**Top-entry take-out robot for injection moulding machines**

**Who and why**
- Moulding shops with mid-size machines order it from our catalogue. They want parts out of the mould quickly and set down the right way up.
- It moves in three straight axes (traverse, demoulding, vertical), with a wrist that flips the part 90°.
- Volume: 120 a year. Works cost: at most €25,000.

**Performance**
- Payload 7 kg, gripper included, centred up to 100 mm off the gripper's mounting face and lifted at up to 65 m/s².
- Working strokes: traverse at least 2,500 mm, demoulding 800 mm, vertical 1,400 mm.
- In and out of the mould in under 1 s: 800 mm down, 50 mm to the part, 0.1 s to grip, 50 mm back, 800 mm up.
- Wrist flip within 0.5 s.
- Set-down repeatable to 0.2 mm once settled.
- Three shifts, cycles from 6 s.

**Room**
- At most 2,800 mm above the mounting face with the arm raised.
- With the demoulding axis drawn back, at most 550 mm in front of the mounting holes' centre line, so that a hoist can pass.
- Mass at most 500 kg.

**Must fit**
- Our platen adapters: eight M16 screws in two rows 220 mm apart, spaced 170, 130 and 170 mm along each row.
- Existing grippers: four M6 on 24 x 60 mm and two 5 mm dowels.
- 400 V three-phase, 16 A, 7 kW; air at 6 bar; EUROMAP 67.

**Safety and surroundings**
- Works inside the machine's guard, in a warm hall with oil mist and plastic dust.
- IEC 60204-1. Every axis stops within 0.3 s from full speed.
- If power or air fails, the arm must not fall and the gripper must not swing.

**Making**
- We are a machine builder with machining, fabrication and assembly. Regular suppliers cover castings, forgings, profiles, plastics, printing, gears, heat treatment, coating, electronics and motion components.

## Design

**What the brief asks of the structure**

1. **The lift sets the vertical drive.** I budget 25 kg for the arm with its wrist and hood. With 7 kg on it, 32 kg x (65 + 9.8) m/s² = 2.4 kN, before the motor's own rotor. I design for 3 kN at the belt.

2. **The mould stroke sets the speed.** At 4 m/s and 65 m/s², 800 mm takes 0.8/4 + 4/65 = 0.26 s. Two such moves, two 50 mm demoulding moves at 18 m/s² (0.1 s each) and the grip come to 0.83 s.

**Reaching over the mould and getting out of the hoist's way**

3. **The whole cross beam slides through the carriage.** The alternative is a fixed cross beam with the arm on a trolley. With 800 mm of stroke, its front end would stand about 1.1 m out for good, against the 550 mm allowed. The sliding beam draws back to about 460 mm. The price is 105 kg moving on this axis and a tail that reaches about 1.36 m behind the beam's centre.

4. **The arm is one stage.** A telescopic arm would be lower, but needs a second set of guides and a second belt. One 2,274 mm profile reaches 2,509 mm above the mounting face when raised, so the 2,800 mm limit allows the simpler arm.

5. **The traverse beam is a steel tube, 304.8 x 203.2 x 6.35 mm.** The carriage travels 2,420 mm past the last platen screw. 158 kg there bends the tube by 1,550 x 2,420³ / (3 x 210,000 x 44.8 x 10⁶) = 0.8 mm. The same section in aluminium would save about 120 kg but bend three times as far. Stock tube also serves the cost aim. Eleven bulkheads, 300 mm apart, keep it square under the overhanging arm. Four tapped bars inside take the eight M16 screws.

**Rack where the weight stands still, belts where it moves**

6. **Traverse: rack and pinion.** The rack's 12 kg lie on the beam, and its stiffness doesn't change along the stroke. A 32 N m peak motor through 4:1 gives 128 N m, about 120 after losses; on a 30 mm pitch radius that is 4 kN. For 158 kg and the rotor I expect 23 m/s². 4 m/s needs 5,100 rpm of the motor's 6,000. Two size 25 rails stand 190 mm apart.

7. **Vertical: a 50 mm toothed belt.** A rack like the traverse's weighs 4 kg/m and would add almost 9 kg to a 25 kg arm; the belt weighs 0.84 kg. The pulley's pitch radius is 40.7 mm, so the same motor and ratio give 32 x 4 / 0.0407 = 3.1 kN before losses. Sharing the motor with the traverse serves cost. Its 12 N m brake holds 12 x 4 / 0.0407 = 1.18 kN against a weight of 314 N.

8. **Demoulding: a 30 mm belt.** 13 N m x 5 / 0.028 m = 2.3 kN, about 2.1 after losses, or 18 m/s² with the rotor. Both belts are clamped at their ends and led round the pulley by two idlers, so the motors stay off the parts they drive. They are set to 1,900 and 2,550 N so that neither side goes slack.

9. **Pinion and pulleys are keyed, bonded and clamped by an end screw.** The torque reverses several times a cycle, and a key with play would be beaten out. They slide on by hand, so no mounting force goes through the gearbox bearings.

**A wrist with two positions**

10. **Air turns the wrist.** Only 0 and 90° are needed, so a servo would add cost and weight at the arm's end. A 40 mm piston drives a round rack on a 24 mm pitch radius: 13 N m one way and 16 the other at 6 bar, allowing a tenth for seals. The load needs 7 x 9.81 x 0.141 = 9.7 N m.

11. **A sprung taper pin locks both ends.** At 65 m/s² the offset load turns the wrist with 525 N x 0.141 m = 74 N m, far above the piston's torque. The pin has to take it, for which its spring is still too weak; it also removes the tooth play and springs in when air fails. Shock absorbers with stop collars meet the tool plate before the piston bottoms.

**Stopping, power and cables**

12. **The servos do the braking.** The traverse motor's brake alone gives 12 x 4 / 0.03 = 1.6 kN, which needs 0.4 s from 4 m/s. Servo braking at 23 m/s² needs about 0.17 s, and somewhat more from full speed, because the peak force holds only up to two thirds of it. Motor brakes then hold, and torque and contactors drop. A 1,200 W resistor takes the braking heat, which I estimate at 900 W in a 6 s cycle.

13. **Valves and an I/O card ride on the arm.** Only one 10 mm hose and one bus cable then have to pass all three energy chains. Drives and controller sit in a low cabinet behind the beam.

**How 120 a year are made**

- Beam: sawn, drilled and welded. The short rail and rack seats are welded on, the beam is stress relieved and straightened, and the seats are then milled and ground. They start at least 3.4 mm too thick for this.
- Cross beam and arm: 6063-T6 extrusions. Their closed sections include screw ports, and both dies are used for every robot. The cross beam's seats are milled; the arm's are ground, being longer than our mill travels.
- Carriage, head and drive plates: milled 6061-T6. Castings would need patterns and still need machining.
- Cabinet, trays and channels: laser-cut and bent sheet, which needs no tooling of its own.
- Hood and tail: thermoformed ABS with 3° draft. Injection tools wouldn't pay at this number.
- Gears: hobbed, hardened, with ground bores.
- Bought: motors, gearboxes, guides, traverse rack, belts, pulleys, chains, valves, shock absorbers, lock and electrics.

**Order of assembly and service**

1. Finish the beam; fit rails, rack, end caps, tray and cabinet.
2. Run the blocks on, set the carriage on them, fit the end stops.
3. Lower the traverse drive into the rack and set the tooth play with the jack screw; build the demoulding drive.
4. Slide the cross beam in from the front; fit buffer bar, tail, head and vertical drive.
5. Lower the arm into its blocks; fit foot and wrist. The foot has its own screws, so the wrist comes off with the belt still anchored.
6. Fit and tension the belts; lay chains and cables; close the hood; set zeros and test the stop circuit.

**Check against the brief**

- Payload 7 kg at 65 m/s²: to be tested; 3 kN against 2.4 kN leaves the rest for the rotor. Rack clamp, stronger lock and vacuum reservoir must be on the arm for this test, as each kilogram takes another 75 N. The rotor uses up that rest, so the arm must lose as much weight elsewhere or get a stronger drive.
- Strokes: met. There are 2,900, 925 and 1,700 mm between buffers, and 2,800, 900 and 1,600 mm are used, against 2,500, 800 and 1,400 asked.
- Mould time: 0.83 s calculated without smoothing of the moves; to be tested.
- Flip: 0.36 s at 250°/s and 0.05 s each to draw and seat the pin make 0.46 s, before the shock absorbers slow it. That is too close to 0.5 s: throttles and absorbers have to be reworked with the new lock; then to be tested.
- Repeatability 0.2 mm: to be tested. With the arm right down, 7 kg at 18 m/s² bends the bare profile 126 x 1,900³ / (3 x 69,000 x 0.9 x 10⁶) = 4.6 mm, and the mass of arm and wrist adds about as much again. Below the 800 mm of the timed mould stroke, the controller therefore accelerates the demoulding axis more gently; how gently is set in this test.
- Three shifts at 6 s: to be tested, once the life of guides, gearboxes and belts is worked out.
- Height: met, 2,509 of 2,800 mm. Front clearance: met, about 460 of 550 mm without a gripper; one up to 165 mm deep also stays inside.
- Mass: to be weighed. The parts add up to 490 to 500 kg, right at the limit. Parts added below must be offset by larger windows in the bulkheads; it has to be checked that these still keep the tube square.
- Platen, mains, air and EUROMAP 67 connections: met, with eight M16 on the adapters' pattern, a 400 V 16 A inlet, a 6 bar supply and the 50-pin socket. The mean draw against 7 kW has to be worked out. Gripper: met for the four M6 on 24 x 60 mm; the two 5 mm dowel holes, 68 mm apart, must be compared with the existing grippers.
- Heat, oil mist and dust: to be tested. Bare vents would let oil mist and dust onto the drives, so filter mats cover the fan and the door's vents; they are changed from outside. They also hold back air, so the cooling has to be tested with them.
- Stop in 0.3 s and IEC 60204-1: to be tested; I expect 0.25 s at most for the three straight axes. Missed for the wrist: caught in mid-flip, it loses its air and may swing on for longer.
- Arm held without power: met, 1.18 kN against 314 N.
- Wrist held without air: missed in mid-flip, where the pin has no seat and the gripper can swing to an end stop. A spring-applied clamp on the round rack, opened by air, must stop it within 0.3 s and hold it; its force has to be worked out. The controller allows a flip only while the vertical and demoulding axes stand still, because the arm's braking can turn the wrist with 74 N m. At the two ends, to be tested: 74 N m puts 3.1 kN on the pin, and its 5° taper turns that into 270 N outward against a 60 N spring. Friction must hold the rest. The lock needs a spring of well over 270 N, and a larger air piston to draw the pin against it. The rack's teeth carry the same 3.1 kN on about 11 mm of width; their fatigue strength has to be calculated.
- Cost: not costed; prices and works hours must be added up against €25,000. Stock tube, shared motors, sheet metal, formed covers and the air wrist serve it.

Trade-off I accept: the arm's threads are spotted through its own rails, so those rails stay with that arm.

Not acceptable as it stands:
- A stop vents the valves too, so a part held by vacuum may drop. Each vacuum generator has a non-return valve, which shuts the vacuum in, and a blow-off that lets the part go. But the hoses hold little, and a leaking cup soon fills them with air. A vacuum reservoir on the arm must help to hold the part; its size has to be worked out, and for how long it holds has to be tested.
- The end buffers are only for set-up speed, 250 mm/s; otherwise the controller must slow each axis in time. If it fails, 158 x 4² / 2 = 1,264 J reach the traverse stop: all three axes need stops and shock absorbers sized for full speed, which take some spare stroke.

Open points, not yet in the model that follows:
- Holding up release: rack clamp, lock spring and piston, wrist throttles and absorbers, vacuum reservoir, full-speed stops, bulkhead windows, lighter arm or stronger lift drive.

design.py (build123d, millimetres) builds the pieces and their assembly, and ends with product, the parts list, where each made piece names the folder of its shop programs. Its other words: bodies: what moves as one, the first standing still; joins: how the copies of a body hold; joints: a tree, each at 0 in the pose drawn; stops: copies that meet at the end of a range; couples: gears, screws, belts and cables; followers: pushed along until they touch; cables: drawn only; order: each copy with the way it comes from, and how far; show: about six seconds of the product at work; stands: false if it is held, hung or bolted down; mounted: what a wall, door or bench holds; yearly: how many are made in a year; spec: the ratings, loads, sizes and flows of such a product; drives: what moves each axis; tools: tool points with their payload. Part 1 of 5:

FILE: design.py
"""High-speed top-entry take-out robot for injection moulding machines: traverse Z, demoulding X, vertical Y, flip wrist C."""

import math
from functools import cache
from itertools import pairwise

from build123d import *


RIGHT, LEFT, BACK, FRONT, UP, DOWN = (1, 0, 0), (-1, 0, 0), (0, 1, 0), (0, -1, 0), (0, 0, 1), (0, 0, -1)
SIDES = (-1, 1)
CUT = Mode.SUBTRACT
PITCH = {3: 0.5, 4: 0.7, 5: 0.8, 6: 1, 8: 1.25, 10: 1.5, 12: 1.75, 14: 2, 16: 2}  # ISO 261, coarse
CLEAR = {3: 3.4, 4: 4.5, 5: 5.5, 6: 6.6, 8: 9, 16: 17.5}  # ISO 273, medium
HEAD_BORE = {4: 7.9, 5: 9.5, 6: 11, 8: 14.5}
SCREW_HEAD, BUTTON, FLATS = {3: 5.5, 4: 7, 5: 8.5, 6: 10, 8: 13}, {3: 5.7, 4: 7.6, 5: 9.5, 6: 10.5, 8: 14}, {3: 5.5, 4: 7, 6: 10, 8: 13, 10: 14, 12: 17, 16: 22, 22: 27}
LEAD_IN, WASHER_T, CLINCH_HOLE = 0.5, 1.6, 5.4  # ISO 7089 M6 and M8; clinch nuts M4
THIN, MEDIUM, THICK, PLATE = 1.52, 1.9, 3.04, 6.35  # sheet gauges
DOWEL_FIT = 0.02  # a dowel's hole is so much under in the piece that keeps it, and so much over in the other
EDGE_BREAK = 0.3  # on the cut edges of pieces that are too large or too limp for the tumbler: they are brushed before they are coated


def four(a, b):
    return [(i * a, j * b) for i in SIDES for j in SIDES]


# Profile guides: rail width and height, height over the block, block width, length, steel length, gap under it,
# the block's hole pitches along and across, screw size, thread depth, the rail's hole, counterbore and its depth
GUIDES = {25: (23, 22, 36, 48, 84, 58, 5.5, 35, 35, 6, 8, 7, 11, 9),
          20: (20, 17.5, 30, 44, 77.5, 50.5, 4.6, 36, 32, 5, 6, 6, 9.5, 8.5),
          15: (15, 15, 28, 34, 79, 57, 4.3, 34, 26, 4, 5, 4.5, 7.5, 5.3)}
RAIL_PITCH = 60
SHOULDER, RELIEF = 2.5, (2.7, 0.6)  # each rail is pressed against a shoulder on its machined seat, with a relief for the wheel where it is ground
DATUM_PIN, DATUM_SUNK, DATUM_PITCH = (6, 20), 12, 30  # the blocks of one rail of each pair are pressed against two pins each


def rail_holes(length):
    return [RAIL_PITCH * (k + 0.5) for k in range(length // RAIL_PITCH)]


def block_holes(size):
    return four(GUIDES[size][7] / 2, GUIDES[size][8] / 2)


def datum_pins(size, side):
    """From a block's middle: along it and across."""
    return [(s * DATUM_PITCH / 2, side * (GUIDES[size][3] + DATUM_PIN[0]) / 2) for s in SIDES]


# Traverse beam: x from the left cap's face, z from the beam's top
BEAM_L, BEAM_W, BEAM_H, BEAM_R = 3730, 304.8, 203.2, 16
BEAM_WALL = 6.35
TUBE_PLAY, TUBE_CORNER = 1.6, 13  # plates slide in on the floor of the tube as rolled: room beside and over them, which their welds bridge, and their corners
BULKHEADS, BULKHEAD_T, BULKHEAD_WINDOW, BULKHEAD_WELD_Z = range(440, 3500, 300), 9.53, (120, 100), 68  # they keep the tube square under the arm's overhang
FOOT_XS, FOOT_Y, FOOT_L, FOOT_W, FOOT_T = (590, 890), 110, 260, 50.8, 19.05  # four bars between the first three bulkheads, over the fixed platen
FOOT_HOLES, PLUG_WELDS, PLUG_WELD_D = (-85, 85), (-35, 35), 25  # M16 for the platen adapter
CAP_T, CAP_FACE, CAP_RIM, CAP_BOSS, CAP_SINK, CAP_EDGE = 20, 5, 8, 20, 7, 4
END_RECESS, END_WINDOW, END_HOLES = 4, (200, 90), four(120, 68)  # end plate
LENS_H, LENS_W, LENS_IN, LENS_OUT = 84, 60, 16, 5
LIGHT_L, LIGHT_W, BOARD_T, LIGHT_Z, LIGHT_BOSS = 264, 32, 1.6, -40, 6  # light board
LIGHT_HOLES = [(s * 95, s * 9) for s in SIDES] + [(0, -9)]
LIGHT_PLUG = (0, 8)
SEAT_T, RAIL_SEAT_W, RACK_SEAT_W = 9.3, 38.1, 50.8
RAIL_SEAT_BAR, RACK_SEAT_BAR = 15.875, 12.7  # as welded on: 3.4 or more to mill off a beam that is straightened to 1
SEAT_GAP, RAIL_SEATS, RACK_SEATS = 1, 5, 3  # the seats are laid in short lengths, which pull less and lie within the mill's travel
Z_RAIL_X, Z_RAIL_L, Z_RAIL_Y = 320, 3300, 95
Z_MODULE, Z_TEETH, RACK_TEETH, RACK_SIDE, RACK_X = 2, 30, 480, 24, 250
RACK_P = math.pi * Z_MODULE
RACK_L = RACK_TEETH * RACK_P
DOWEL_HOLE = 5 - DOWEL_FIT
RACK_HOLES, RACK_PINS, RACK_ROW = [RACK_L * (k + 0.5) / 24 for k in range(24)], [RACK_L * k / 24 for k in (4, 12, 20)], 14.5
STOP_L, STOP_W, STOP_H, STOP_HOLES, STOP_GRIP = 70, 50, 68, four(22, 14), 42
PAD_L, PAD_W, PAD_H, PAD_Z = 22, 46, 36, 50
CAM_X, CAM_L, CAM_Y, CAM_W, CAM_T, CAM_HOLES = 500, 700, 48, 19.05, 9.525, (50, 350, 650)  # marks the mould area

# Carriage: x from the cross beam's middle plane, z from its top face
CROSS_X = 1970
Z_RANGE, X_RANGE, Y_RANGE, C_RANGE = (-1475, 1425), (-320, 605), (-1280, 420), (0, 90)
CAR_T, CAR_LEFT, CAR_RIGHT, CAR_FRONT, CAR_BACK, CAR_NOSE, CAR_CHEEK = 30, -258, 217, -167, 275, -104, -140
CAR_TOP = SEAT_T + GUIDES[25][2] + CAR_T
CAR_OUTLINE = [(CAR_LEFT, CAR_NOSE, 6), (CAR_CHEEK, CAR_NOSE, 12), (CAR_CHEEK, CAR_FRONT, 6), (CAR_RIGHT, CAR_FRONT, 6), (CAR_RIGHT, CAR_BACK, 6), (-108, CAR_BACK, 6),
               (-108, 232, 12), (-208, 232, 10), (-236, 204, 10), (-236, 66, 12), (CAR_LEFT, 44, 10)]
CAR_POCKETS = [(-62, 118, -56, 62), (-22, 22, -146, -76), (-14, 118, 76, 176), (142, 204, -56, 62)]  # from below, clear of every screw's seat
CAR_FLOOR = 10
CAR_BLANKS = [((CAR_CHEEK, -133, -23), RIGHT), ((-126, CAR_FRONT, -23), BACK), ((-96, CAR_FRONT, -23), BACK)]  # screws that close the threads for accessories
Z_BLOCKS = [(-105, -Z_RAIL_Y), (160, -Z_RAIL_Y), (-55, Z_RAIL_Y), (160, Z_RAIL_Y)]  # the third stands clear of the X drive's pins
Z_BLOCK_HOLES = [(x + a, y + b) for x, y in Z_BLOCKS for a, b in block_holes(25)]
X_RAIL_X, X_RAIL_L = 50, 1380
X_BLOCKS = [(s * X_RAIL_X, y) for y in (-115, 225) for s in SIDES]
X_BLOCK_HOLES = [(x + b, y + a) for x, y in X_BLOCKS for a, b in block_holes(20)]
Z_DATUMS = [(x + a, y + b) for x, y in Z_BLOCKS if y < 0 for a, b in datum_pins(25, 1)]
X_DATUMS = [(x + b, y + a) for x, y in X_BLOCKS if x > 0 for a, b in datum_pins(20, 1)]
STOP_XS = (CROSS_X + CAR_LEFT + Z_RANGE[0] - PAD_L - STOP_L / 2, CROSS_X + CAR_RIGHT + Z_RANGE[1] + PAD_L + STOP_L / 2)
RAIL_SEAT_L, RACK_SEAT_L = Z_RAIL_L // RAIL_SEATS, RACK_L / RACK_SEATS
BUFFER_D, BUFFER_L, BUFFER_STUD = 20, 15, 10
X_BUFFER_X, X_BUFFER_Z, FRONT_BUFFER_X = 86, -12, 75
MOULD_SWITCH, SWITCH_L, SWITCH_GAP = (106, CAM_Y), 70, 4
DUCT_X, DUCT_L, DUCT_Y, DUCT_W, DUCT_H, DUCT_LIP = -20, 220, 228, 52, 34, 17
DUCT_HOLES = [(x, s * 37) for x in (20, 190) for s in SIDES]

# Servo motors: flange, bolt circle, spigot, shaft, its length, body length, cap diameter and height; IEC 60072 faces
MOTORS = {"large": (115, 130, 110, 24, 40, 242, 72, 16), "small": (100, 115, 95, 19, 35, 228, 66, 14)}
SOCKET_BACK, SOCKET_SIDE, SOCKET_H, PLUG_H, PLUG_L = 28, -18, 14, 27, 45
# Planetary gearboxes: flange, bolt circle, its screw, pilot, pilot length, shaft, its end, key width, neck, neck height, ring gear, its height, length
GEARBOXES = {"large": (105, 120, 8, 90, 28, 25, 80, 8, 100, 56, 114, 99, 139), "small": (90, 100, 6, 70, 25, 20, 57, 6, 86, 50, 96, 80, 105)}
GEARBOXES["long"] = (*GEARBOXES["large"][:6], 88, *GEARBOXES["large"][7:])
NOSES = {"long": (66, 60)}  # the rack drive's gearbox carries its front bearing in a nose that reaches down to the pinion
FLANGE_T = 12
RATIOS, MOTOR_ON = {"large": 4, "long": 4, "small": 5}, {"large": "large", "long": "large", "small": "small"}
WASHER_D = 32


def corner_holes(circle):
    return four(circle / 8 ** 0.5, circle / 8 ** 0.5)


def shaft_shoulder(kind):
    return -2 - (NOSES[kind][1] if kind in NOSES else GEARBOXES[kind][4])


# Z drive: z from the gearbox flange
Z_PINION_R = Z_MODULE * Z_TEETH / 2
Z_DRIVE_AT = (-195, Z_MODULE - Z_PINION_R)
Z_PLATE, Z_PLATE_HOLES, Z_PLATE_SLOT = (122, 144, 31), [*four(45, 63)[:3], (64, 15)], 3
Z_PLATE_OUTLINE = [*[(x, y, 4) for x, y in (four(Z_PLATE[0] / 2, Z_PLATE[1] / 2)[k] for k in (1, 0, 2))],
                   (Z_PLATE[0] / 2, -14, 10), (75, 0, 6), (75, 30, 6), (51, 54, 6), (26, 54, 10), (8, Z_PLATE[1] / 2, 6)]  # its far corner gives way to the X idler
Z_PINION_HUB, Z_PINION_FACE, Z_PINION_END, WASHER_SEAT = 44, 22, -95, 34
LUG_W, LUG_HOLES, LUG_JACK, LUG_Z = 44, [(s * 13, -15) for s in SIDES], 14, (-27, 24)
CHAMBER, CHAMBER_H, CHAMBER_R, CHAMBER_HOLES = (-56, 56, -41, 24), 34, 35, [(s * 46, y) for s in SIDES for y in (-30, 14)]
NIPPLE_AT = (-8, -17)

# Belt drives, HTD 8M: x from the pulley toward the belt, z from the gearbox flange
BELT_P, BELT_BODY, BELT_TOOTH, BELT_TOOTH_W, BELT_LINE, BELT_SQUEEZE = 8, 2.2, 3.4, 5, 0.686, 0.2
# pulley teeth, belt width, idler diameter, idler's distance, idler width, the pin's collar, its depth in the base
OMEGAS = {"X": (22, 30, 80, 34, 34, 12, 12), "Y": (32, 50, 100, 50, 60, 13, 12)}  # high-flex cords may be bent back round 80
IDLER_BEARINGS, PIN_COLLARS = {"X": (15, 35, 11), "Y": (25, 52, 15)}, {"X": 20, "Y": 32}  # bearings 6202 and 6205, 20,000 hours for each set of four
PIN_D = {axis: bearing[0] for axis, bearing in IDLER_BEARINGS.items()}
PIN_TIP, RING_T, PIN_PLAY, PIN_PRESS = 5, 8, 0.01, 0.04


def land_radius(axis):
    return OMEGAS[axis][0] * BELT_P / (2 * math.pi) - BELT_LINE


def idlers(axis):
    return [(OMEGAS[axis][3], s * (land_radius(axis) + BELT_BODY + OMEGAS[axis][2] / 2)) for s in SIDES]


def idler_stack(axis):
    return OMEGAS[axis][5] + OMEGAS[axis][4] + RING_T


X_DRIVE_AT, X_PLATE_T = (-172, 140), 21
X_DRIVE_H = idler_stack("X") + X_PLATE_T
X_PLATE_OUTLINE = [(-62, -62, 6), (-40, -84, 6), (60, -84, 6), (60, 84, 6), (-40, 84, 6), (-62, 62, 6)]
X_HOUSING_OUTLINE = [*X_PLATE_OUTLINE[:2], (-12, -84, 4), (-12, -38, 4), (-38, -38, 20), (-38, 38, 20), (-12, 38, 4), (-12, 84, 4), *X_PLATE_OUTLINE[-2:]]
X_HOUSING_HOLES = [(x, s * y) for x, y in ((-46, 56), (-24, 72)) for s in SIDES]
X_BELT_X = X_DRIVE_AT[0] + OMEGAS["X"][3] + OMEGAS["X"][2] / 2
X_BELT_Z = OMEGAS["X"][5] + OMEGAS["X"][4] / 2
ANCHOR_L, ANCHOR_T, ANCHOR_EDGE, ANCHOR_GROOVE = 56, 17.8, 10, (5.8, 3.6)
ANCHOR_NOSE, ANCHOR_RISE, ANCHOR_THREAD = 24, 7, 18  # its screws pull in line with the belt's cords
ANCHOR_REBATE = 4  # along both back edges of a Y anchor, where it passes the guide blocks
CLAMP_T, POST_THREAD = 4.76, 17
ANCHOR_SCREWS = {"X": 9, "Y": 16}


def clamp_holes(axis):
    return [(y, s * (OMEGAS[axis][1] + ANCHOR_EDGE) / 2) for y in (2 * BELT_P, 5 * BELT_P) for s in SIDES]


# Cross beam: y from its front end, z from its underside
CROSS_FRONT, CROSS_L, CROSS_W, CROSS_H, CROSS_MITRE = -502, 1512, 180, 266, 23
CROSS_Z = CAR_TOP + GUIDES[20][2]
CROSS_FOOT, CROSS_STEP, CROSS_SHOULDER, CROSS_ROOF = 78, (26, 34), 189, 55
CROSS_WALL, CROSS_FLOOR, CROSS_TOP, CROSS_RIBS, CROSS_RIB = 4, 8, 7, (100, 187), 3.5
CROSS_PORTS = [(s * x, z) for x, z in ((69, 28), (78, 100), (78, 187), (45, 252)) for s in SIDES]  # M8
CROSS_PINS, END_STOCK = [(s * 71, 11) for s in SIDES], 1.5  # the head's dowels, in an end that is milled square to the rail seats
CROSS_LAND = X_RAIL_X - GUIDES[20][0] / 2
EXIT_WINDOW = [(42, 213, 8), (96, 213, 8), (88, 253, 8), (34, 253, 8)]
ENTRY_WINDOW = [(835, 206, 8), (935, 206, 8), (935, 244, 8), (835, 244, 8)]
WINDOW_FLOOR = 54.5
ROOF_HOLE_AT, ROOF_HOLE = (26, 40), 14  # for the arm switch's lead
BAR_T, BAR_END, BAR_WEB, BAR_EAR, BAR_NOTCH = 44, 104, 17, 20, (-77, -27)
BAR_HOLES = [(x, y) for x in (-38, -16, 16, 38) for y in (10, BAR_T - 10)]  # the bar lies in a slot across the beam's land
BAR_Y = CAR_BACK + X_RANGE[1] + BUFFER_L - CROSS_FRONT
X_RAIL_Y = BAR_Y - X_RAIL_L  # the belt pulls the buffer bar against the rails' ends
X_BELT_TEETH = 169
CLIP_YS, CLIP_DROP = (560, 760), 16
TAIL_WALL, TAIL_BEHIND, TAIL_R, TAIL_EDGE, TAIL_FRONT, TAIL_WING, TAIL_LAP, TAIL_DRAFT = 2.75, 28, 40, 8, 1136, 56, 4, 3
TAIL_FOOT = 6
TAIL_HOLES = [(s * 25, y) for s in SIDES for y in (1200, 1360)]

# Head: y from its front face, z from the Y drive's axis
HEAD_T, HEAD_LEFT, HEAD_RIGHT, HEAD_BOTTOM, HEAD_TOP, HEAD_Z = 48, -95, 90, -287, 153, 343
HEAD_EAR = (-105, -218, -196)  # holds the X belt
HEAD_FLOOR, HEAD_POCKETS = 16, [(-56, 56, -277, -160), (-62, 62, -146, -62), (-30, 30, -46, 14), (-56, 56, 42, 143)]
Y_RAIL_X, Y_RAIL_L, Y_RAIL_Z = 35, 2160, 32
Y_BLOCKS = [(s * Y_RAIL_X, z) for z in (-237, 98) for s in SIDES]
Y_BLOCK_HOLES = [(x + b, z + a) for x, z in Y_BLOCKS for a, b in block_holes(15)]
Y_DATUMS = [(x + b, z + a) for x, z in Y_BLOCKS if x < 0 for a, b in datum_pins(15, -1)]
HEAD_BLANKS = [(12, -35), (12, 132)]  # screws that close the threads for accessories
ARM_SWITCH_Z = 60  # above the cross beam, where a spanner reaches its nut
Y_DRIVE_X, Y_PLATE_T, Y_COVER_T = 170, 16, 10
Y_PLATE_OUTLINE = [(-103, -55, 6), (-12, -149, 6), (112, -149, 6), (112, 149, 6), (-12, 149, 6), (-103, 55, 6)]
Y_PLATE_HOLES, Y_POSTS = [(98, z) for z in (-115, -20, 20, 115)], [(x, s * y) for x, y in ((-33, 85), (-8, 134)) for s in SIDES]
POST_D, STOUT_POST_D = 16, 22
GREASER_AT, GREASER, GREASER_HOLES = (-79, -124), (44, 30, 76), (-28, 28)

# Vertical arm: about its middle line, z from its lower end
ARM_W, ARM_D, ARM_L, ARM_R, ARM_Z = 100, 62, 2274, 6, -407
ARM_LAND = Y_RAIL_X - GUIDES[15][0] / 2
ARM_Y = CROSS_FRONT - HEAD_T - GUIDES[15][2] - ARM_D / 2
ARM_WALL, ARM_BACK, ARM_PAD, ARM_RIB_X, ARM_PORTS = 2.5, 4, 8, 25, four(43, 14)
ARM_END_T, TOP_POST, LOW_POST = 12.7, (-14, 72), (-33, 76)
ARM_FOOT_WINDOW = [(35, -23, 4), (35, 21, 4), (15, 21, 4), (8, 28, 7)]  # its right half
FOOT_SINK, FOOT_PINS, FOOT_PIN, FOOT_PIN_UP = 6.5, [(s * 34, 27) for s in SIDES], (4, 30), 9  # two dowels in the arm locate foot and wrist flange
FOOT_SLOT = (1, 4.04)  # both take the right dowel in a slot, so that its distance from the left one is free: between centres, and width
ARM_END, FLANGE_HOLES = (104, 66), four(43, 26)
MARK_AT, MARK, MARK_HOLES = (19.5, 170), (28, 33), [(6, s * 9) for s in SIDES]  # the plate by which the axis is zeroed
TOP_POST_L = ARM_Z + ARM_L + Y_RANGE[0] - HEAD_Z - HEAD_TOP - BUFFER_L
LOW_POST_L = HEAD_Z + HEAD_BOTTOM - Y_RANGE[1] - ARM_Z - BUFFER_L
Y_BELT_TEETH = 273
FLAG_Z, FLAG, FLAG_HOLES = 440, (24, 110), (-40, 40)

# Hood and what it covers: x across, y up from 800 above the beam, z out of the arm's front face
HOOD_Z, HOOD_D, HOOD_WALL, HOOD_DRAFT, HOOD_EDGE, HOOD_LIFT, LID_GAP = 800, 120, 2.75, 3, 6, 0.5, 0.4
HOOD_OUTLINE = [(-252, 305, 16), (-252, 25, 110), (48, -275, 16), (48, 62, 16), (-140, 250, 10), (-140, 305, 16)]
HOOD_PROFILE = [(-322, 0), (-322, 2), (-92, HOOD_D, 150), (250, HOOD_D, 8), (330, 40), (330, 0)]
LID_OUTLINE = HOOD_OUTLINE[:3] + [(48, -60, 16), (-105, 305, 16)]  # as formed, before it is trimmed
LID_DEPTH = 32
LID_RIM = [(-330, LID_DEPTH), (-225, LID_DEPTH), (-80, 68, 60), (200, 68, 20), (256, 4, 10), (340, 4)]
LID_EDGE = [(-146, 330), (-146, 88, 100), (70, -162)]
HOOD_WINDOW = [(-212, 215, 10), (-212, 40, 10), (-168, 40, 10), (-168, 215, 10)]
LID_POSTS, SHELL_POSTS = [(-228, 150), (-165, -10), (-122, -48)], [(-108, 178), (-12, 88)]
HOOD_POST_D, HOOD_THREAD, HOOD_POST_L = 9.525, 12, HOOD_D - HOOD_WALL - THICK
HOOD_PLATE_END, HOOD_PLATE_HOLES = -168, [(s * ARM_RIB_X, y) for s in SIDES for y in (-140, -28)] + [(-ARM_RIB_X, 105)]
HOOD_PLATE_TOP = 222  # it ends at the chain's bracket, so that the chain can bend back over it with the arm right up
LID_SCREW = (284, 42)
LID_INSERT = (3, 4, 3)  # its thread is a brass insert, set hot in the shell's wall: thread, hole and length
HOSE_HOLE_Y, HOSE_HOLE = -68, 25
VALVES_AT, VALVES, VALVE_HOLES = (-8, 20), (96, 70, 52), [(-17, 41), (33, 41)]
CARD_AT, CARD, CARD_HOLES, CARD_POST = (-106, 112), (76, 76), four(33, 33), 8
CARD_PLUGS = {"bus": (-31, 0), "valves": (0, -30), "wrist": (30, -2), "tool": (0, 30)}
CHANNEL_W, CHANNEL_D, CHANNEL_Y = 84, 30, (-973, -180)
CHANNEL_NOTCH = [(s * (CHANNEL_W / 2 + 1.5), y) for s, y in ((-1, -300), (1, -300), (1, -150), (-1, -150))], CHANNEL_D + 1.5
BRACKET_YS, BRACKET_L, BRACKET_H, BRACKET_HOLE = (-215, -610, -962), 18, 24, 16
COUPLING_YS, COUPLING_D, ELBOW_Z, ELBOW_L = [-778 - 35 * k for k in range(6)], 12, 17, 14
COUPLING_PLATE, COUPLING_WINDOW, COUPLING_SCREWS = (34, -972, -763), (20, -766), [(s * 28, y) for s in SIDES for y in (-778, -862, -946)]
TOOL_SOCKET_Y, TOOL_SOCKET, TOOL_SOCKET_HOLES, TOOL_SOCKET_HOLE = -728, (34, 66, 18), (-25, 25), 22

# Energy chains: pitch, height, width, width inside, links in the bend, cheek width, its screw
CHAINS = {"small": (46, 35, 73, 57, 7, 10, 5), "large": (56, 50, 116, 100, 9, 12, 6)}
CHAIN_SCREW_L = {"small": 16, "large": 20}
CHAIN_LINKS = {"Z": ("large", 15, 17), "X": ("small", 10, 12), "Y": ("small", 18, 6)}  # in the fixed and the moving run


def chain_gap(size):
    return CHAINS[size][0] / math.tan(math.pi / 2 / CHAINS[size][4])


def cheek_holes(size):
    """From the chain's end: along it and across."""
    pitch, _, width, _, _, cheek, _ = CHAINS[size]
    return [(pitch / 2 + a, b) for a, b in four(pitch / 4, (width + cheek) / 2)]


def moving_end(axis):
    size, first, last = CHAIN_LINKS[axis]
    return (first - last) * CHAINS[size][0]


Z_CHAIN_X, Z_CHAIN_Y, Z_CHAIN_TOP = 2484, 250, 237
Z_CHAIN_Z = Z_CHAIN_TOP - CHAINS["large"][1] / 2 - chain_gap("large")
TRAY_X, TRAY_L, TRAY_W, TRAY_BACK, TRAY_LIP = 2420, 1630, 175, 90, 40  # under the whole of the chain's lower run at the far end of the stroke
TRAY_Z = Z_CHAIN_Z - CHAINS["large"][1] / 2
TRAY_HOLES, TRAY_HOLE_Z = [45 + 240 * k for k in range(6)], 70
Z_DRIVER_Y, Z_DRIVER_X, Z_DRIVER_HOLES = 155, (150, 215), [(x, 130) for x in (166, 200)]
Z_DRIVER_FOOT, Z_DRIVER_BEND, Z_DRIVER_R = 36, 8, 20  # of plate, because the chain's pull twists its web: foot, bend radius, radius in the web's inside corners
X_CHAIN_X, X_CHAIN_Y = 162, 560
X_CHAIN_Z = CROSS_Z + CROSS_H - CHAINS["small"][1] / 2 - chain_gap("small")
X_TRAY_X, X_TRAY_Y, X_TRAY_H, X_TRAY_POSTS = (108, 216), (164, 1190), 35, [(x, y) for x in (132, 192) for y in (182, 256)]  # a channel, open downward
X_DRIVER_X, X_DRIVER_HOLES = (-30, 214), four(16, 14)
Y_CHAIN_X, Y_CHAIN_Z = -196, 428
Y_CHAIN_Y = ARM_Y - ARM_D / 2 - THICK - CHAINS["small"][1] / 2 + chain_gap("small")
TROUGH_W, TROUGH_LIP, TROUGH_Z, TROUGH_END = 102, 42, (380, 415, 762), -60
TROUGH_HOLES = [(-76, z) for z in (400, 480)]

# Cabinet behind the beam: x along it, y from the beam's back, z from its underside
CABINET_X, CABINET, CABINET_LIP = 1280, (1000, 260, 200), 20
DOOR_HOLES = [(x, z) for x in (40, 347, 653, 960) for z in (11, 189)]
DOOR_STUDS, STUD_NECK, STUD_HEAD, DOOR_LIFT = [(x, 189) for x in (200, 800)], 2.6, 4.6, 7  # the door hangs on these when its screws are out
DOOR_VENTS, VENT = [(720 + 16 * k, z) for k in range(12) for z in (65, 135)], (56, 6)
MOUNT_X, MOUNT_Z, MOUNT_HOLES = (78, 868), (23, 177), [(x, z) for x in (100, 345, 600, 845) for z in (50, 150)]
MODULE_H, MODULE_TAB, MODULE_SCREW = 126, 4.5, 69
# place along the cabinet, width, depth
MODULES = {"Circuit breaker": ((110,), 54, 75), "Contactor": ((170, 220), 45, 90), "Safety relay": ((270,), 45, 115), "Power supply": ((328,), 60, 125),
           "Controller": ((393,), 60, 150), "Link module": ((490,), 120, 160), "X servo module": ((592,), 70, 160), "Servo module": ((680, 777), 90, 160)}
RESISTOR_X, RESISTOR, RESISTOR_GAP, RESISTOR_HOLES = -520, (400, 110, 60), 20, four(190, 66)  # outside, on the beam's back
GLAND_AT, GLAND_HOLE, GLAND_L = (108, 20), 16.3, 25
FAN_AT, FAN, FAN_T, FAN_HOLES = (72, 128), 92, 25, four(41.25, 41.25)
FAN_FILTER = (98, 12, 4)  # width, thickness, and what is left of it under the fan's screw heads
VENT_FILTER_AT, VENT_FILTER, VENT_FILTER_HOLES = (808, 100), (220, 144, 12), four(102, 50)  # over the door's vents
PANEL = {"Mains inlet": (72, 42), "Main switch": (160, 152), "Stop button": (218, 152), "Pendant socket": (218, 96)}  # 22.3 holes, IEC 60947-5-1
PANEL_HOLE, PANEL_DEPTH = 22.3, 47
INTERFACE_AT, INTERFACE, INTERFACE_HOLES, INTERFACE_HOLE = (185, 42), (110, 44, 30), four(47, 15), (76, 28)
ENTRY, ENTRY_HOLES, ENTRY_HOLE = (136, 44, 10), four(60, 14), (104, 22)
AIR_UNIT_AT, AIR_UNIT_OUT, AIR_UNIT_HOLES, DUMP_VALVE, DUMP_LEAD = (205, 135), 50, (-15, 15), (-52, 34), 6
LIGHT_HOLE_AT, LIGHT_HOLE = (905, 48), 20
EARTH_HOLES, DOOR_EARTH = [(70, 60), (70, 130)], (62, 110)  # one screw each for the mains earth and both ends of the door's strap
# Lines through the Z chain: diameter, lane there, lane in the X chain
LANES = {"mould switch": (5, -45, None), "X motor": (13, -33, None), "Z motor": (13, -18, None), "air": (10, -4, -19), "bus": (8, 8, -8), "arm switch": (5, 18, 1), "Y motor": (13, 31, 16)}

# Wrist: about the rack's axis, z from the housing's top
WRIST_Y, WRIST_FLANGE_T = -7, 10
WRIST_W, WRIST_FRONT, WRIST_BACK, WRIST_STEP, JAW_W, JAW_BACK, JAW_R = 54, -28, 34, -100, 46, 20, 26
JAW_BROW, JAW_SLOPE, JAW_HEEL = -112, 30, -161
WRIST_BLANK = (-15, -14)  # a screw that closes the thread for an accessory
C_MODULE, C_TEETH, C_BACKLASH, ROD_D, PLAY = 2, 24, 0.06, 18, 0.05
C_PINION_R = C_MODULE * C_TEETH / 2
C_STROKE = C_PINION_R * math.radians(C_RANGE[1])
PIVOT_Y, PIVOT_Z = -(C_PINION_R - C_MODULE + ROD_D / 2), -142.5
BORE_D, BORE_L, SPIGOT_L, PISTON_L, ROD_SPIGOT = 40, 62, 3, 16, (10, 6)
PISTON_CLEAR = 1.5  # at both ends: the tool plate meets its stops first
PISTON_Z = -SPIGOT_L - PISTON_CLEAR - C_STROKE - PISTON_L
PISTON_GROOVE, MAGNET = (7.5, 10.8), (30, 38, 4)  # O-ring 35 x 2.5; a ring magnet gives the switches 5 mT however the piston is turned
ROD_THREAD, ROD_LEAD_IN = 14, (1.2, 4)  # the rod goes in from below, plain end first, so that no tooth passes the seal
SEAL_D, SEAL_H, SEAL_Z, BUSH_FLANGE, BUSH_GROOVE = 26, 5, -79, 30, (-68, 4.15, 1)  # a set screw keeps the bush, which lifts out to change the seal
ROD_END, ROD_GAPS = -204.5, range(-8, 3)
GALLERY_Y, GALLERY_D, GALLERY_Z, AIRWAY = 27.5, 5.1, -59.5, 2.5
WRIST_SCREWS, WRIST_PIN_AT, WRIST_PIN = [(s * 20.5, y) for s in SIDES for y in (-17.5, 24)], (-11, 28), (4, 16)
WRIST_LEADS = [(31.2, y) for y in (-12, 12, 0, 24)]
JAW_SLOT, SLOT_TOP, SLOT_BACK = 20.4, 34, 27.5
C_BEARING, C_SHAFT_D, C_KEY, C_PINION_W, C_FLAT, NECK_SCREWS = (12, 32, 10), 14, (5, 16), 20, 12, (-11.5, 11.5)  # bearing 6201, key DIN 6885
C_SEAT = C_BEARING[0] + 0.01  # k5
SLEEVE, SLEEVE_SEAT = (5.3, 8, 22), 3.1  # hollow dowels round the neck's screws, from the pinion through to the tool plate
COVER_OUTLINE = [(-22, -17, 6), (39, -17, 4), (39, 32, 4), (10, 32, 4), (-22, 13, 6)]
COVER_HOLES, COVER_EYE = [(-16, -12), (-18, 9), (32, -11), (32, 25)], 20.5
NECK_H, TOOL_BACK, TOOL_T, TOOL_W, TOOL_Z = 38, 28, 13, 40, (-68, -48, 50)
TOOL_HOLES, TOOL_PINS = four(12, 30), (-40, 28)  # the gripper's face: M6, and 5 H7 dowels that let it on one way only
# Shock absorbers M10 x 1, whose collars are the stops: their place across, their distance from the pivot, length, stroke and plunger
DAMPER_X, DAMPER_ARM, DAMPER_L, DAMPER_STROKE, DAMPER_ROD, DAMPER_NUT, DAMPER_THREADS = 15, 42, 46, 7, 3, 3, (19, 40)
# The lock's pin tapers, and its seats lean as much: it wedges the rack toward the stop, which takes all play out of the teeth
LOCK_Z, LOCK_PIN, LOCK_TAPER, LOCK_DEPTH, LOCK_LIFT, LOCK_THREAD, LOCK_SEAT = -130, 8, 5, 4, 5, 10, (8.8, 5)
END_SWITCH, SWITCH_SLOT = (8, 10, 20), 5
END_SWITCHES = [(y, round(PISTON_Z + MAGNET[2] / 2 + lift)) for (_, y), lift in zip(WRIST_LEADS, (C_STROKE, 0))]  # level with the magnet

# Where the links stand
BASE = Pos(0, 0, ARM_END_T + WRIST_FLANGE_T - BEAM_H - ARM_Z - PIVOT_Z - TOOL_Z[0])  # the tool plate's tip is at z = 0
BEAM = BASE * Pos(0, 0, BEAM_H)
MIDDLE = BEAM * Pos(CROSS_X, 0, 0)
CABINET_AT = BASE * Pos(CABINET_X, BEAM_W / 2, 0)
RESISTOR_ON = CABINET_AT * Pos(RESISTOR_X, 0, CABINET[2] / 2)
CARRIAGE = MIDDLE * Pos(0, 0, CAR_TOP)
Z_DRIVE = CARRIAGE * Pos(*Z_DRIVE_AT, Z_PLATE[2])
X_DRIVE = CARRIAGE * Pos(*X_DRIVE_AT, X_DRIVE_H)
CROSS = MIDDLE * Pos(0, CROSS_FRONT, CROSS_Z)
HEAD = MIDDLE * Pos(0, CROSS_FRONT - HEAD_T, HEAD_Z)
Y_DRIVE = HEAD * Plane((Y_DRIVE_X, 0, 0), LEFT, BACK).location
ARM = MIDDLE * Pos(0, ARM_Y, ARM_Z)
HOOD = MIDDLE * Plane((0, ARM_Y - ARM_D / 2, HOOD_Z), RIGHT, FRONT).location
WRIST = ARM * Pos(0, WRIST_Y, -ARM_END_T - WRIST_FLANGE_T)
PIVOT = WRIST * Pos(0, PIVOT_Y, PIVOT_Z)
CHAIN_AT = {"Z": BEAM * Pos(Z_CHAIN_X, Z_CHAIN_Y, Z_CHAIN_Z), "X": MIDDLE * Plane((X_CHAIN_X, X_CHAIN_Y, X_CHAIN_Z), BACK, UP).location,
            "Y": MIDDLE * Plane((Y_CHAIN_X, Y_CHAIN_Y, Y_CHAIN_Z), UP, FRONT).location}
MITRE = math.tan(math.radians(CROSS_MITRE))
TAIL_LEAN = math.atan2(CROSS_H - TAIL_FOOT, CROSS_L + TAIL_BEHIND - TAIL_FRONT)
TAIL_ON_CROSS = Pos(0, TAIL_FRONT, CROSS_H) * Rot(-math.degrees(TAIL_LEAN), 0, 0)
ENTRY_AT = (Z_CHAIN_Y - BEAM_W / 2, BEAM_H + Z_CHAIN_Z)


# Sketches and features

def outline(points):
    """A face inside corners (x, y) or (x, y, radius)."""
    edges, ends = [], []
    for k, corner in enumerate(points):
        at, radius = Vector(*corner[:2]), corner[2] if len(corner) > 2 else 0
        a, b = ((Vector(*points[j % len(points)][:2]) - at).normalized() for j in (k - 1, k + 1))
        half = math.acos(max(-1, min(1, a.dot(b)))) / 2
        reach = radius / math.tan(half)
        ends.append((at + a * reach, at + b * reach))
        if radius:
            edges.append(Edge.make_three_point_arc(ends[-1][0], at + (a + b).normalized() * (radius / math.sin(half) - radius), ends[-1][1]))
    edges += [Edge.make_line(p[1], q[0]) for p, q in zip(ends, ends[1:] + ends[:1]) if (q[0] - p[1]).length > 1e-6]
    face = Face(Wire(edges))
    return face if face.normal_at().Z > 0 else -face


def rectangle(x0, x1, y0, y1, radius=0):
    return [(x0, y0, radius), (x1, y0, radius), (x1, y1, radius), (x0, y1, radius)]


def centred(width, height, radius=0, at=(0, 0)):
    return rectangle(at[0] - width / 2, at[0] + width / 2, at[1] - height / 2, at[1] + height / 2, radius)


def symmetric(half):
    return half + [(-p[0], *p[1:]) for p in reversed(half) if p[0]]


def beside(before, corner, after, by):
    """The corner moved to the right of the way through it, and +1 if the way turns left there."""
    at = Vector(*corner[:2])
    a, b = (at - Vector(*before[:2])).normalized(), (Vector(*after[:2]) - at).normalized()
    moved = at + Vector(a.Y + b.Y, -a.X - b.X) * (by / (1 + a.dot(b)))
    return moved.X, moved.Y, math.copysign(1, a.cross(b).Z)


def grown(points, by):
    turn = math.copysign(1, sum(p[0] * q[1] - q[0] * p[1] for p, q in zip(points, points[1:] + points[:1])))
    moved = [beside(points[k - 1], p, points[(k + 1) % len(points)], by * turn) for k, p in enumerate(points)]
    return [(x, y, p[2] + by * turn * left if len(p) > 2 and p[2] else 0) for (x, y, left), p in zip(moved, points)]


def folded(line, thickness, radius=None):
    """The section of a sheet that lies to the right of a line; bends have one thickness as inner radius, unless another is given."""
    line = [tuple(2 * a - b for a, b in zip(line[0], line[1])), *line, tuple(2 * a - b for a, b in zip(line[-1], line[-2]))]
    near, far = [], []
    for k in range(1, len(line) - 1):
        x, y, left = beside(*line[k - 1:k + 2], thickness)
        bent, middle = 1 < k < len(line) - 2, (radius or thickness) + thickness / 2
        near.append((*line[k], bent * (middle - left * thickness / 2)))
        far.append((x, y, bent * (middle + left * thickness / 2)))
    return near + far[::-1]


def prism(axis, points, start, end, mode=Mode.ADD):
    """Extrudes an outline along X (corners y, z), Y (x, z) or Z (x, y)."""
    plane, way = {"X": (Plane.YZ, RIGHT), "Y": (Plane.XZ, BACK), "Z": (Plane.XY, UP)}[axis]
    extrude(Pos(Vector(way) * start) * plane.location * outline(points), amount=end - start, dir=way, mode=mode)


def turned(profile, at=Plane.XY, mode=Mode.ADD):
    """Revolves corners (radius, z) about the plane's z."""
    revolve(at.location * Plane.XZ.location * outline(profile), Axis(at.origin, at.z_dir), mode=mode)


def slab(x0, x1, y0, y1, z0, z1, mode=Mode.ADD):
    with Locations(((x0 + x1) / 2, (y0 + y1) / 2, (z0 + z1) / 2)):
        Box(abs(x1 - x0), abs(y1 - y0), abs(z1 - z0), mode=mode)


def at_z(points, z, about=(0, 0)):
    return [(x + about[0], y + about[1], z) for x, y in points]


def at_y(points, y, about=(0, 0)):
    return [(x + about[0], y, z + about[1]) for x, z in points]


def at_x(points, x, about=(0, 0)):
    return [(x, y + about[0], z + about[1]) for y, z in points]


def rounds(points, way, diameter, length, mode=Mode.ADD):
    with Locations(*[Plane(p, z_dir=way) for p in points]):
        Cylinder(diameter / 2, length, align=(Align.CENTER, Align.CENTER, Align.MIN), mode=mode)


def holes(points, way, diameter, depth):
    rounds(points, way, diameter, depth, CUT)


def cones(points, way, diameter, depth):
    with Locations(*[Plane(p, z_dir=way) for p in points]):
        Cone(diameter / 2, diameter / 2 - depth, depth, align=(Align.CENTER, Align.CENTER, Align.MIN), mode=CUT)


def seats(points, way, diameter, depth):
    """Bores with a lead-in."""
    holes(points, way, diameter, depth)
    cones(points, way, diameter + 2 * LEAD_IN, LEAD_IN)


def screw_holes(points, way, size, depth, sink=0):
    holes(points, way, CLEAR[size], depth)
    if sink:
        holes(points, way, HEAD_BORE[size], sink)


def countersunk(points, way, size, depth):
    screw_holes(points, way, size, depth)
    cones(points, way, 2.24 * size, (2.24 * size - CLEAR[size]) / 2)


def tapped(points, way, size, depth, pitch=None):
    """Blind threads; the core hole runs four pitches deeper."""
    pitch = pitch or PITCH[size]
    holes(points, way, size, depth)
    holes(points, way, round(size - pitch, 1), depth + 4 * pitch)


def break_edges(piece, sheet, size):
    """Both sides of every cut through a sheet, except round holes. With no size, the piece stays as the laser leaves it."""
    solid = piece.part
    square = lambda edge: any(abs(a.dot(b)) < 0.5 for a, b in pairwise(face.normal_at(edge @ 0.5) for face in solid.faces() if edge in face.edges()))
    if size:
        chamfer([e for e in piece.edges() if not e.is_closed and abs(e.length - sheet) > 0.01 and square(e)], size)


def hexagon(flats):
    return [(flats / 3 ** 0.5 * math.cos(k * math.pi / 3), flats / 3 ** 0.5 * math.sin(k * math.pi / 3)) for k in range(6)]


def key_top(shaft, width):
    return shaft / 2 + 0.38 * width


def gear(module, teeth, backlash):
    """Involute teeth, 20 degrees, one of them on +x."""
    pitch, base = module * teeth / 2, module * teeth / 2 * math.cos(math.radians(20))
    tip, root = pitch + module, pitch - 1.25 * module
    unwound = lambda r: math.tan(math.acos(min(1, base / r))) - math.acos(min(1, base / r))
    half = lambda r: (math.pi * module - 2 * backlash) / (4 * pitch) + unwound(pitch) - unwound(r)
    polar = lambda r, a: Vector(r * math.cos(a), r * math.sin(a))
    edges = []
    for k in range(teeth):
        a, step = 2 * math.pi * k / teeth, 2 * math.pi / teeth
        edges += [Edge.make_three_point_arc(*(polar(r, a + s * half(r)) for r in (root, pitch, tip))) for s in SIDES]
        edges += [Edge.make_line(polar(tip, a - half(tip)), polar(tip, a + half(tip))), Edge.make_line(polar(root, a + half(root)), polar(root, a + step - half(root)))]
    face = Face(Wire(edges))
    return face if face.normal_at().Z > 0 else -face


def rack_gap(module, at, line, backlash):
    """Corners (along, depth) of one tooth gap; the teeth point toward less depth."""
    half = lambda depth: (math.pi * module / 2 + backlash) / 2 - depth * math.tan(math.radians(20))
    return [(at + s * half(d), line + d) for s, d in ((-1, -module), (-1, 1.25 * module), (1, 1.25 * module), (1, -module))]


# Traverse beam

def feet():
    return [(x, s * FOOT_Y) for x in FOOT_XS for s in SIDES]


def stop_holes():
    return [(x + a, b) for x in STOP_XS for a, b in STOP_HOLES]


def seat_threads():
    """Size and places of those that run on through the seats into the tube."""
    return {6: [(Z_RAIL_X + x, s * Z_RAIL_Y) for x in rail_holes(Z_RAIL_L) for s in SIDES] + along_rack(RACK_HOLES), 8: stop_holes()}


def make_beam():
    section, back = rectangle(-BEAM_W / 2, BEAM_W / 2, -BEAM_H, 0, BEAM_R), BEAM_W / 2
    with BuildPart() as beam:
        prism("X", section, CAP_T, BEAM_L - CAP_T)
        prism("X", grown(section, -BEAM_WALL), CAP_T, BEAM_L - CAP_T, CUT)
        chamfer(beam.faces().filter_by(Axis.X).edges(), EDGE_BREAK)
        holes(at_y(MOUNT_HOLES + EARTH_HOLES, back, (CABINET_X, -BEAM_H)) + at_y(RESISTOR_HOLES, back, (CABINET_X + RESISTOR_X, CABINET[2] / 2 - BEAM_H)), FRONT, 6, BEAM_WALL)
        holes([(TRAY_X + x, back, TRAY_Z + TRAY_HOLE_Z) for x in TRAY_HOLES], FRONT, 6, BEAM_WALL)
        holes(at_y([LIGHT_HOLE_AT], back, (CABINET_X, -BEAM_H)), FRONT, LIGHT_HOLE, BEAM_WALL)
        holes([(CAM_X + x, CAM_Y, 0) for x in CAM_HOLES], DOWN, 5, BEAM_WALL)
        for size, points in seat_threads().items():
            holes(at_z(points, 0), DOWN, size, BEAM_WALL)
        seats([(x + along, y, -BEAM_H) for x, y in feet() for along in FOOT_HOLES], UP, CLEAR[16], BEAM_WALL)
        seats([(x + along, y, -BEAM_H) for x, y in feet() for along in PLUG_WELDS], UP, PLUG_WELD_D, BEAM_WALL)
        # Six plug welds hold each bulkhead: under the rail seats, in the floor and in the back wall
        holes([(x, s * Z_RAIL_Y, 0) for x in BULKHEADS for s in SIDES], DOWN, PLUG_WELD_D, BEAM_WALL)
        seats([(x, s * FOOT_Y, -BEAM_H) for x in BULKHEADS for s in SIDES], UP, PLUG_WELD_D, BEAM_WALL)
        seats([(x, back, s * BULKHEAD_WELD_Z - BEAM_H / 2) for x in BULKHEADS for s in SIDES], FRONT, PLUG_WELD_D, BEAM_WALL)
    return beam.part


def inside_beam():
    side, floor = BEAM_W / 2 - BEAM_WALL - TUBE_PLAY, BEAM_H / 2 - BEAM_WALL
    return rectangle(-side, side, -floor, floor - TUBE_PLAY, TUBE_CORNER)


def make_bulkhead():
    with BuildPart() as bulkhead:
        prism("X", inside_beam(), -BULKHEAD_T / 2, BULKHEAD_T / 2)
        prism("X", centred(*BULKHEAD_WINDOW, 30), -BULKHEAD_T, BULKHEAD_T, CUT)
    return bulkhead.part


def make_foot():
    with BuildPart() as foot:
        prism("Z", centred(FOOT_L, FOOT_W), 0, FOOT_T)
        holes([(x, 0, 0) for x in FOOT_HOLES], UP, 16, FOOT_T)
    return foot.part


def make_rail_seat():
    start, end = SEAT_GAP / 2, RAIL_SEAT_L - SEAT_GAP / 2
    with BuildPart() as seat:
        slab(start, end, -RAIL_SEAT_W / 2, RAIL_SEAT_W / 2, 0, SEAT_T)
        slab(start, end, GUIDES[25][0] / 2, RAIL_SEAT_W / 2, SEAT_T, SEAT_T + SHOULDER)
        slab(start, end, GUIDES[25][0] / 2 - RELIEF[0], GUIDES[25][0] / 2, SEAT_T - RELIEF[1], SEAT_T, CUT)
        holes([(x, 0, SEAT_T) for x in rail_holes(RAIL_SEAT_L)], DOWN, 6, SEAT_T)
    return seat.part


def along_rack(xs):
    return [(RACK_X + x, RACK_ROW) for x in xs]


def make_rack_seat():
    with BuildPart() as seat:
        slab(SEAT_GAP / 2, RACK_SEAT_L - SEAT_GAP / 2, -RACK_SEAT_W / 2, RACK_SEAT_W / 2, 0, SEAT_T)
        holes([(x, RACK_ROW, SEAT_T) for x in RACK_HOLES if x < RACK_SEAT_L], DOWN, 6, SEAT_T)
        holes([(RACK_PINS[0], RACK_ROW, SEAT_T)], DOWN, DOWEL_HOLE, SEAT_T)
    return seat.part


def make_stop_seat():
    with BuildPart() as seat:
        prism("Z", centred(STOP_L, RACK_SEAT_W), 0, SEAT_T)
        holes(at_z(STOP_HOLES, SEAT_T), DOWN, 8, SEAT_T)
    return seat.part


def make_end_plate():
    with BuildPart() as plate:
        prism("Z", inside_beam(), 0, PLATE)
        prism("Z", centred(*END_WINDOW, 20, (0, -10)), 0, PLATE, CUT)
        holes(at_z(END_HOLES, 0), UP, 6, PLATE)
    return plate.part


def lens_outline(side, proud):
    x, y = BEAM_W / 2, -BEAM_H / 2
    corners = [(x - LENS_W, y - proud), (x + proud, y - proud, BEAM_R + proud), (x + proud, y + LENS_H), (x - LENS_IN, y + LENS_H), (x - LENS_IN, y + LENS_IN, 10), (x - LENS_W, y + LENS_IN)]
    return [(side * p[0], *p[1:]) for p in corners]


def make_end_cap():
    with BuildPart() as cap:
        prism("Z", centred(BEAM_W, BEAM_H, BEAM_R), 0, CAP_T)
        fillet(cap.edges().group_by(Axis.Z)[0], CAP_EDGE)
        prism("Z", grown(centred(BEAM_W, BEAM_H, BEAM_R), -CAP_RIM), CAP_FACE, CAP_T, CUT)
        for s in SIDES:
            slab(s * (BEAM_W / 2 - LENS_W - 0.2), s * BEAM_W, -BEAM_H, LENS_H + 0.2 - BEAM_H / 2, CAP_FACE, CAP_T, CUT)
        rounds(at_z(END_HOLES, CAP_FACE), UP, CAP_BOSS, CAP_T + END_RECESS - CAP_FACE)
        rounds(at_z(LIGHT_HOLES, CAP_FACE, (0, LIGHT_Z)), UP, 8, LIGHT_BOSS)
        screw_holes(at_z(END_HOLES, 0), UP, 6, CAP_T + END_RECESS)
        holes(at_z(END_HOLES, 0), UP, 13, CAP_SINK + WASHER_T)
        holes(at_z(LIGHT_HOLES, CAP_FACE + LIGHT_BOSS, (0, LIGHT_Z)), DOWN, 2.3, 8.5)
    return cap.part


def make_lens():
    with BuildPart() as lens:
        prism("Z", lens_outline(1, LENS_OUT), 0, CAP_T - CAP_FACE)
    return lens.part


def make_light_board():
    with BuildPart() as board:
        prism("Z", centred(LIGHT_L, LIGHT_W, 2), 0, BOARD_T)
        holes(at_z(LIGHT_HOLES, 0), UP, 3.2, BOARD_T)
    return board.part


def make_z_stop():
    with BuildPart() as stop:
        prism("Z", centred(STOP_L, STOP_W, 3), 0, STOP_H)
        screw_holes(at_z(STOP_HOLES, STOP_H), DOWN, 8, STOP_H, STOP_H - STOP_GRIP)
        tapped([(STOP_L / 2, 0, PAD_Z)], LEFT, 8, 14)
    return stop.part


def make_switch_cam():
    with BuildPart() as cam:
        slab(0, CAM_L, -CAM_W / 2, CAM_W / 2, 0, CAM_T)
        countersunk([(x, 0, CAM_T) for x in CAM_HOLES], DOWN, 5, CAM_T)
    return cam.part

def make_z_chain_tray(edge=EDGE_BREAK):
    with BuildPart() as tray:
        prism("X", folded([(MEDIUM, TRAY_BACK), (MEDIUM, 0), (TRAY_W, 0), (TRAY_W, TRAY_LIP)], MEDIUM), 0, TRAY_L)
        slab(BEAM_L - CAP_T - TRAY_X, TRAY_L, 0, LENS_OUT + 3, -MEDIUM, TRAY_BACK, CUT)  # its back ends with the tube
        screw_holes([(x, 0, TRAY_HOLE_Z) for x in TRAY_HOLES], BACK, 6, MEDIUM)
        screw_holes(at_z(cheek_holes("large"), 0, (Z_CHAIN_X - TRAY_X, ENTRY_AT[0])), DOWN, 6, MEDIUM)
        break_edges(tray, MEDIUM, edge)
    return tray.part


# Cabinet

def make_cabinet(edge=EDGE_BREAK):
    length, depth, height = CABINET
    with BuildPart() as cabinet:
        prism("X", folded([(0, 0), (0, height), (depth, height), (depth, height - CABINET_LIP)], THIN), 0, length)
        screw_holes(at_y(MOUNT_HOLES + EARTH_HOLES, 0), BACK, 6, THIN)
        holes(at_y([LIGHT_HOLE_AT], 0), BACK, LIGHT_HOLE, THIN)
        holes(at_y(DOOR_HOLES + DOOR_STUDS, depth), FRONT, CLINCH_HOLE, THIN)
        break_edges(cabinet, THIN, edge)
    return cabinet.part


def make_cabinet_floor(edge=EDGE_BREAK):
    length, depth, _ = CABINET
    with BuildPart() as floor:
        prism("X", folded([(depth, CABINET_LIP), (depth, 0), (THIN, 0)], THIN), 0, length)
        holes(at_y(DOOR_HOLES, depth), FRONT, CLINCH_HOLE, THIN)
        break_edges(floor, THIN, edge)
    return floor.part


def cabinet_wall():
    return grown([(0, 0), *rectangle(0, CABINET[1], 0, CABINET[2], 2 * THIN + 1)[1:]], -THIN - 0.1)


def make_panel_wall(edge=EDGE_BREAK):
    with BuildPart() as wall:
        prism("X", cabinet_wall(), 0, THIN)
        holes(at_x(PANEL.values(), 0), RIGHT, PANEL_HOLE, THIN)
        holes(at_x([GLAND_AT], 0), RIGHT, GLAND_HOLE, THIN)
        prism("X", centred(*INTERFACE_HOLE, 3, INTERFACE_AT), 0, THIN, CUT)
        screw_holes(at_x(INTERFACE_HOLES, 0, INTERFACE_AT) + at_x(FAN_HOLES, 0, FAN_AT), RIGHT, 4, THIN)
        for k in range(-4, 5):  # the fan's grille
            prism("X", centred(2 * math.sqrt(43 ** 2 - (9 * k) ** 2), 6, 3, (FAN_AT[0], FAN_AT[1] + 9 * k)), 0, THIN, CUT)
        break_edges(wall, THIN, edge)
    return wall.part


def make_entry_wall(edge=EDGE_BREAK):
    with BuildPart() as wall:
        prism("X", cabinet_wall(), 0, THIN)
        prism("X", centred(*ENTRY_HOLE, 5, ENTRY_AT), 0, THIN, CUT)
        screw_holes(at_x(ENTRY_HOLES, 0, ENTRY_AT) + at_x([(y, 0) for y in AIR_UNIT_HOLES], 0, AIR_UNIT_AT), RIGHT, 4, THIN)
        break_edges(wall, THIN, edge)
    return wall.part


def make_cabinet_door(edge=EDGE_BREAK):
    with BuildPart() as door:
        prism("Y", rectangle(0, CABINET[0], 2, CABINET[2] - 2, 4), 0, THIN)
        screw_holes(at_y(DOOR_HOLES, 0) + at_y(VENT_FILTER_HOLES, 0, VENT_FILTER_AT), BACK, 4, THIN)
        screw_holes(at_y([DOOR_EARTH], 0), BACK, 6, THIN)
        with BuildSketch(Plane.XZ):
            with Locations(*[(x, z - DOOR_LIFT) for x, z in DOOR_STUDS]):  # keyholes
                Circle(STUD_HEAD / 2 + 0.75)
                SlotCenterPoint((0, DOOR_LIFT / 2), (0, DOOR_LIFT), STUD_NECK + 0.6)
            with Locations(*DOOR_VENTS):
                SlotOverall(*VENT, rotation=90)
        extrude(amount=-THIN, mode=CUT)
        break_edges(door, THIN, edge)
    return door.part


def module_holes(x):
    return [(x, CABINET[2] / 2 + s * MODULE_SCREW) for s in SIDES]


def make_mounting_plate():
    with BuildPart() as plate:
        prism("Y", rectangle(*MOUNT_X, *MOUNT_Z, 4), 0, PLATE)
        countersunk(at_y(MOUNT_HOLES, PLATE), FRONT, 6, PLATE)
        holes(at_y([p for xs, _, _ in MODULES.values() for x in xs for p in module_holes(x)], PLATE), FRONT, 4, PLATE)
    return plate.part


# Carriage and its two drives

def make_carriage():
    with BuildPart() as carriage:
        prism("Z", CAR_OUTLINE, -CAR_T, 0)
        for pocket in CAR_POCKETS:
            prism("Z", rectangle(*pocket, 12), -CAR_T, -CAR_FLOOR, CUT)
        screw_holes(at_z(Z_BLOCK_HOLES, 0), DOWN, 6, CAR_T, 7)
        screw_holes(at_z(X_BLOCK_HOLES, -CAR_T), UP, 5, CAR_T, 10)
        holes(at_z([Z_DRIVE_AT], 0), DOWN, 2 * CHAMBER_R, CAR_T)
        tapped(at_z(Z_PLATE_HOLES, 0, Z_DRIVE_AT) + at_z(X_HOUSING_HOLES, 0, X_DRIVE_AT), DOWN, 8, 16)
        seats(at_z(idlers("X"), 0, X_DRIVE_AT), DOWN, PIN_D["X"], OMEGAS["X"][6] + 0.5)
        seats(at_z(X_DATUMS, 0), DOWN, DATUM_PIN[0] - DOWEL_FIT, CAR_T)
        seats(at_z(Z_DATUMS, -CAR_T), UP, DATUM_PIN[0] - DOWEL_FIT, CAR_T)
        tapped(at_z(Z_DRIVER_HOLES, 0), DOWN, 6, 11)
        tapped(at_z(X_TRAY_POSTS, 0), DOWN, 8, 18)
        for at, way in CAR_BLANKS:
            tapped([at], way, 5, 12)
        tapped(at_z(CHAMBER_HOLES, -CAR_T, Z_DRIVE_AT) + at_z(DUCT_HOLES, -CAR_T, (DUCT_X, DUCT_Y)), UP, 5, 10)
        holes(at_z([MOULD_SWITCH], 0), DOWN, 12, CAR_FLOOR)
        tapped(at_y(LUG_HOLES, CAR_NOSE, (Z_DRIVE_AT[0], 0)), BACK, 6, 11)
        tapped([(s * FRONT_BUFFER_X, CAR_FRONT, X_BUFFER_Z) for s in SIDES], BACK, 6, 12)
    return carriage.part


def make_z_drive_plate():
    _, circle, screw, pilot = GEARBOXES["long"][:4]
    with BuildPart() as plate:
        prism("Z", Z_PLATE_OUTLINE, -Z_PLATE[2], 0)
        seats([(0, 0, 0)], DOWN, pilot, Z_PLATE[2])
        tapped(at_z(corner_holes(circle), 0), DOWN, screw, 16)
        with BuildSketch():
            with Locations(*Z_PLATE_HOLES):
                SlotCenterToCenter(Z_PLATE_SLOT, CLEAR[8], rotation=90)
        extrude(amount=-Z_PLATE[2], mode=CUT)
    return plate.part


def make_jack_lug():
    with BuildPart() as lug:
        prism("Y", rectangle(-LUG_W / 2, LUG_W / 2, *LUG_Z, 4), -PLATE, 0)
        screw_holes(at_y(LUG_HOLES, 0), FRONT, 6, PLATE)
        holes([(0, 0, LUG_JACK)], FRONT, 6, PLATE)
    return lug.part


def z_pinion_blank():
    shaft, end = GEARBOXES["long"][5:7]
    tip, top, seat = Z_PINION_R + Z_MODULE, shaft_shoulder("long"), -end - 0.5
    return [(shaft / 2, seat), (WASHER_SEAT / 2 - 1, seat), (WASHER_SEAT / 2, seat - 1), (WASHER_SEAT / 2, Z_PINION_END), (tip - 1, Z_PINION_END), (tip, Z_PINION_END + 1),
            (tip, Z_PINION_END + Z_PINION_FACE), (Z_PINION_HUB / 2 + 1, Z_PINION_END + Z_PINION_FACE), (Z_PINION_HUB / 2, Z_PINION_END + Z_PINION_FACE + 1),
            (Z_PINION_HUB / 2, top - 1), (Z_PINION_HUB / 2 - 1, top), (shaft / 2 + LEAD_IN, top), (shaft / 2, top - LEAD_IN)]


def make_z_pinion():
    shaft, _, key = GEARBOXES["long"][5:8]
    with BuildPart() as pinion:
        turned(z_pinion_blank())
        extrude(gear(Z_MODULE, Z_TEETH, 0.12), amount=Z_PINION_END, mode=Mode.INTERSECT)
        slab(0, key_top(shaft, key) + 0.2, -key / 2, key / 2, Z_PINION_END, 0, CUT)  # keyway DIN 6885
    return pinion.part


def make_shaft_washer():
    with BuildPart() as washer:
        rounds([(0, 0, 0)], UP, WASHER_D, THICK)
        screw_holes([(0, 0, 0)], UP, 8, THICK)
    return washer.part
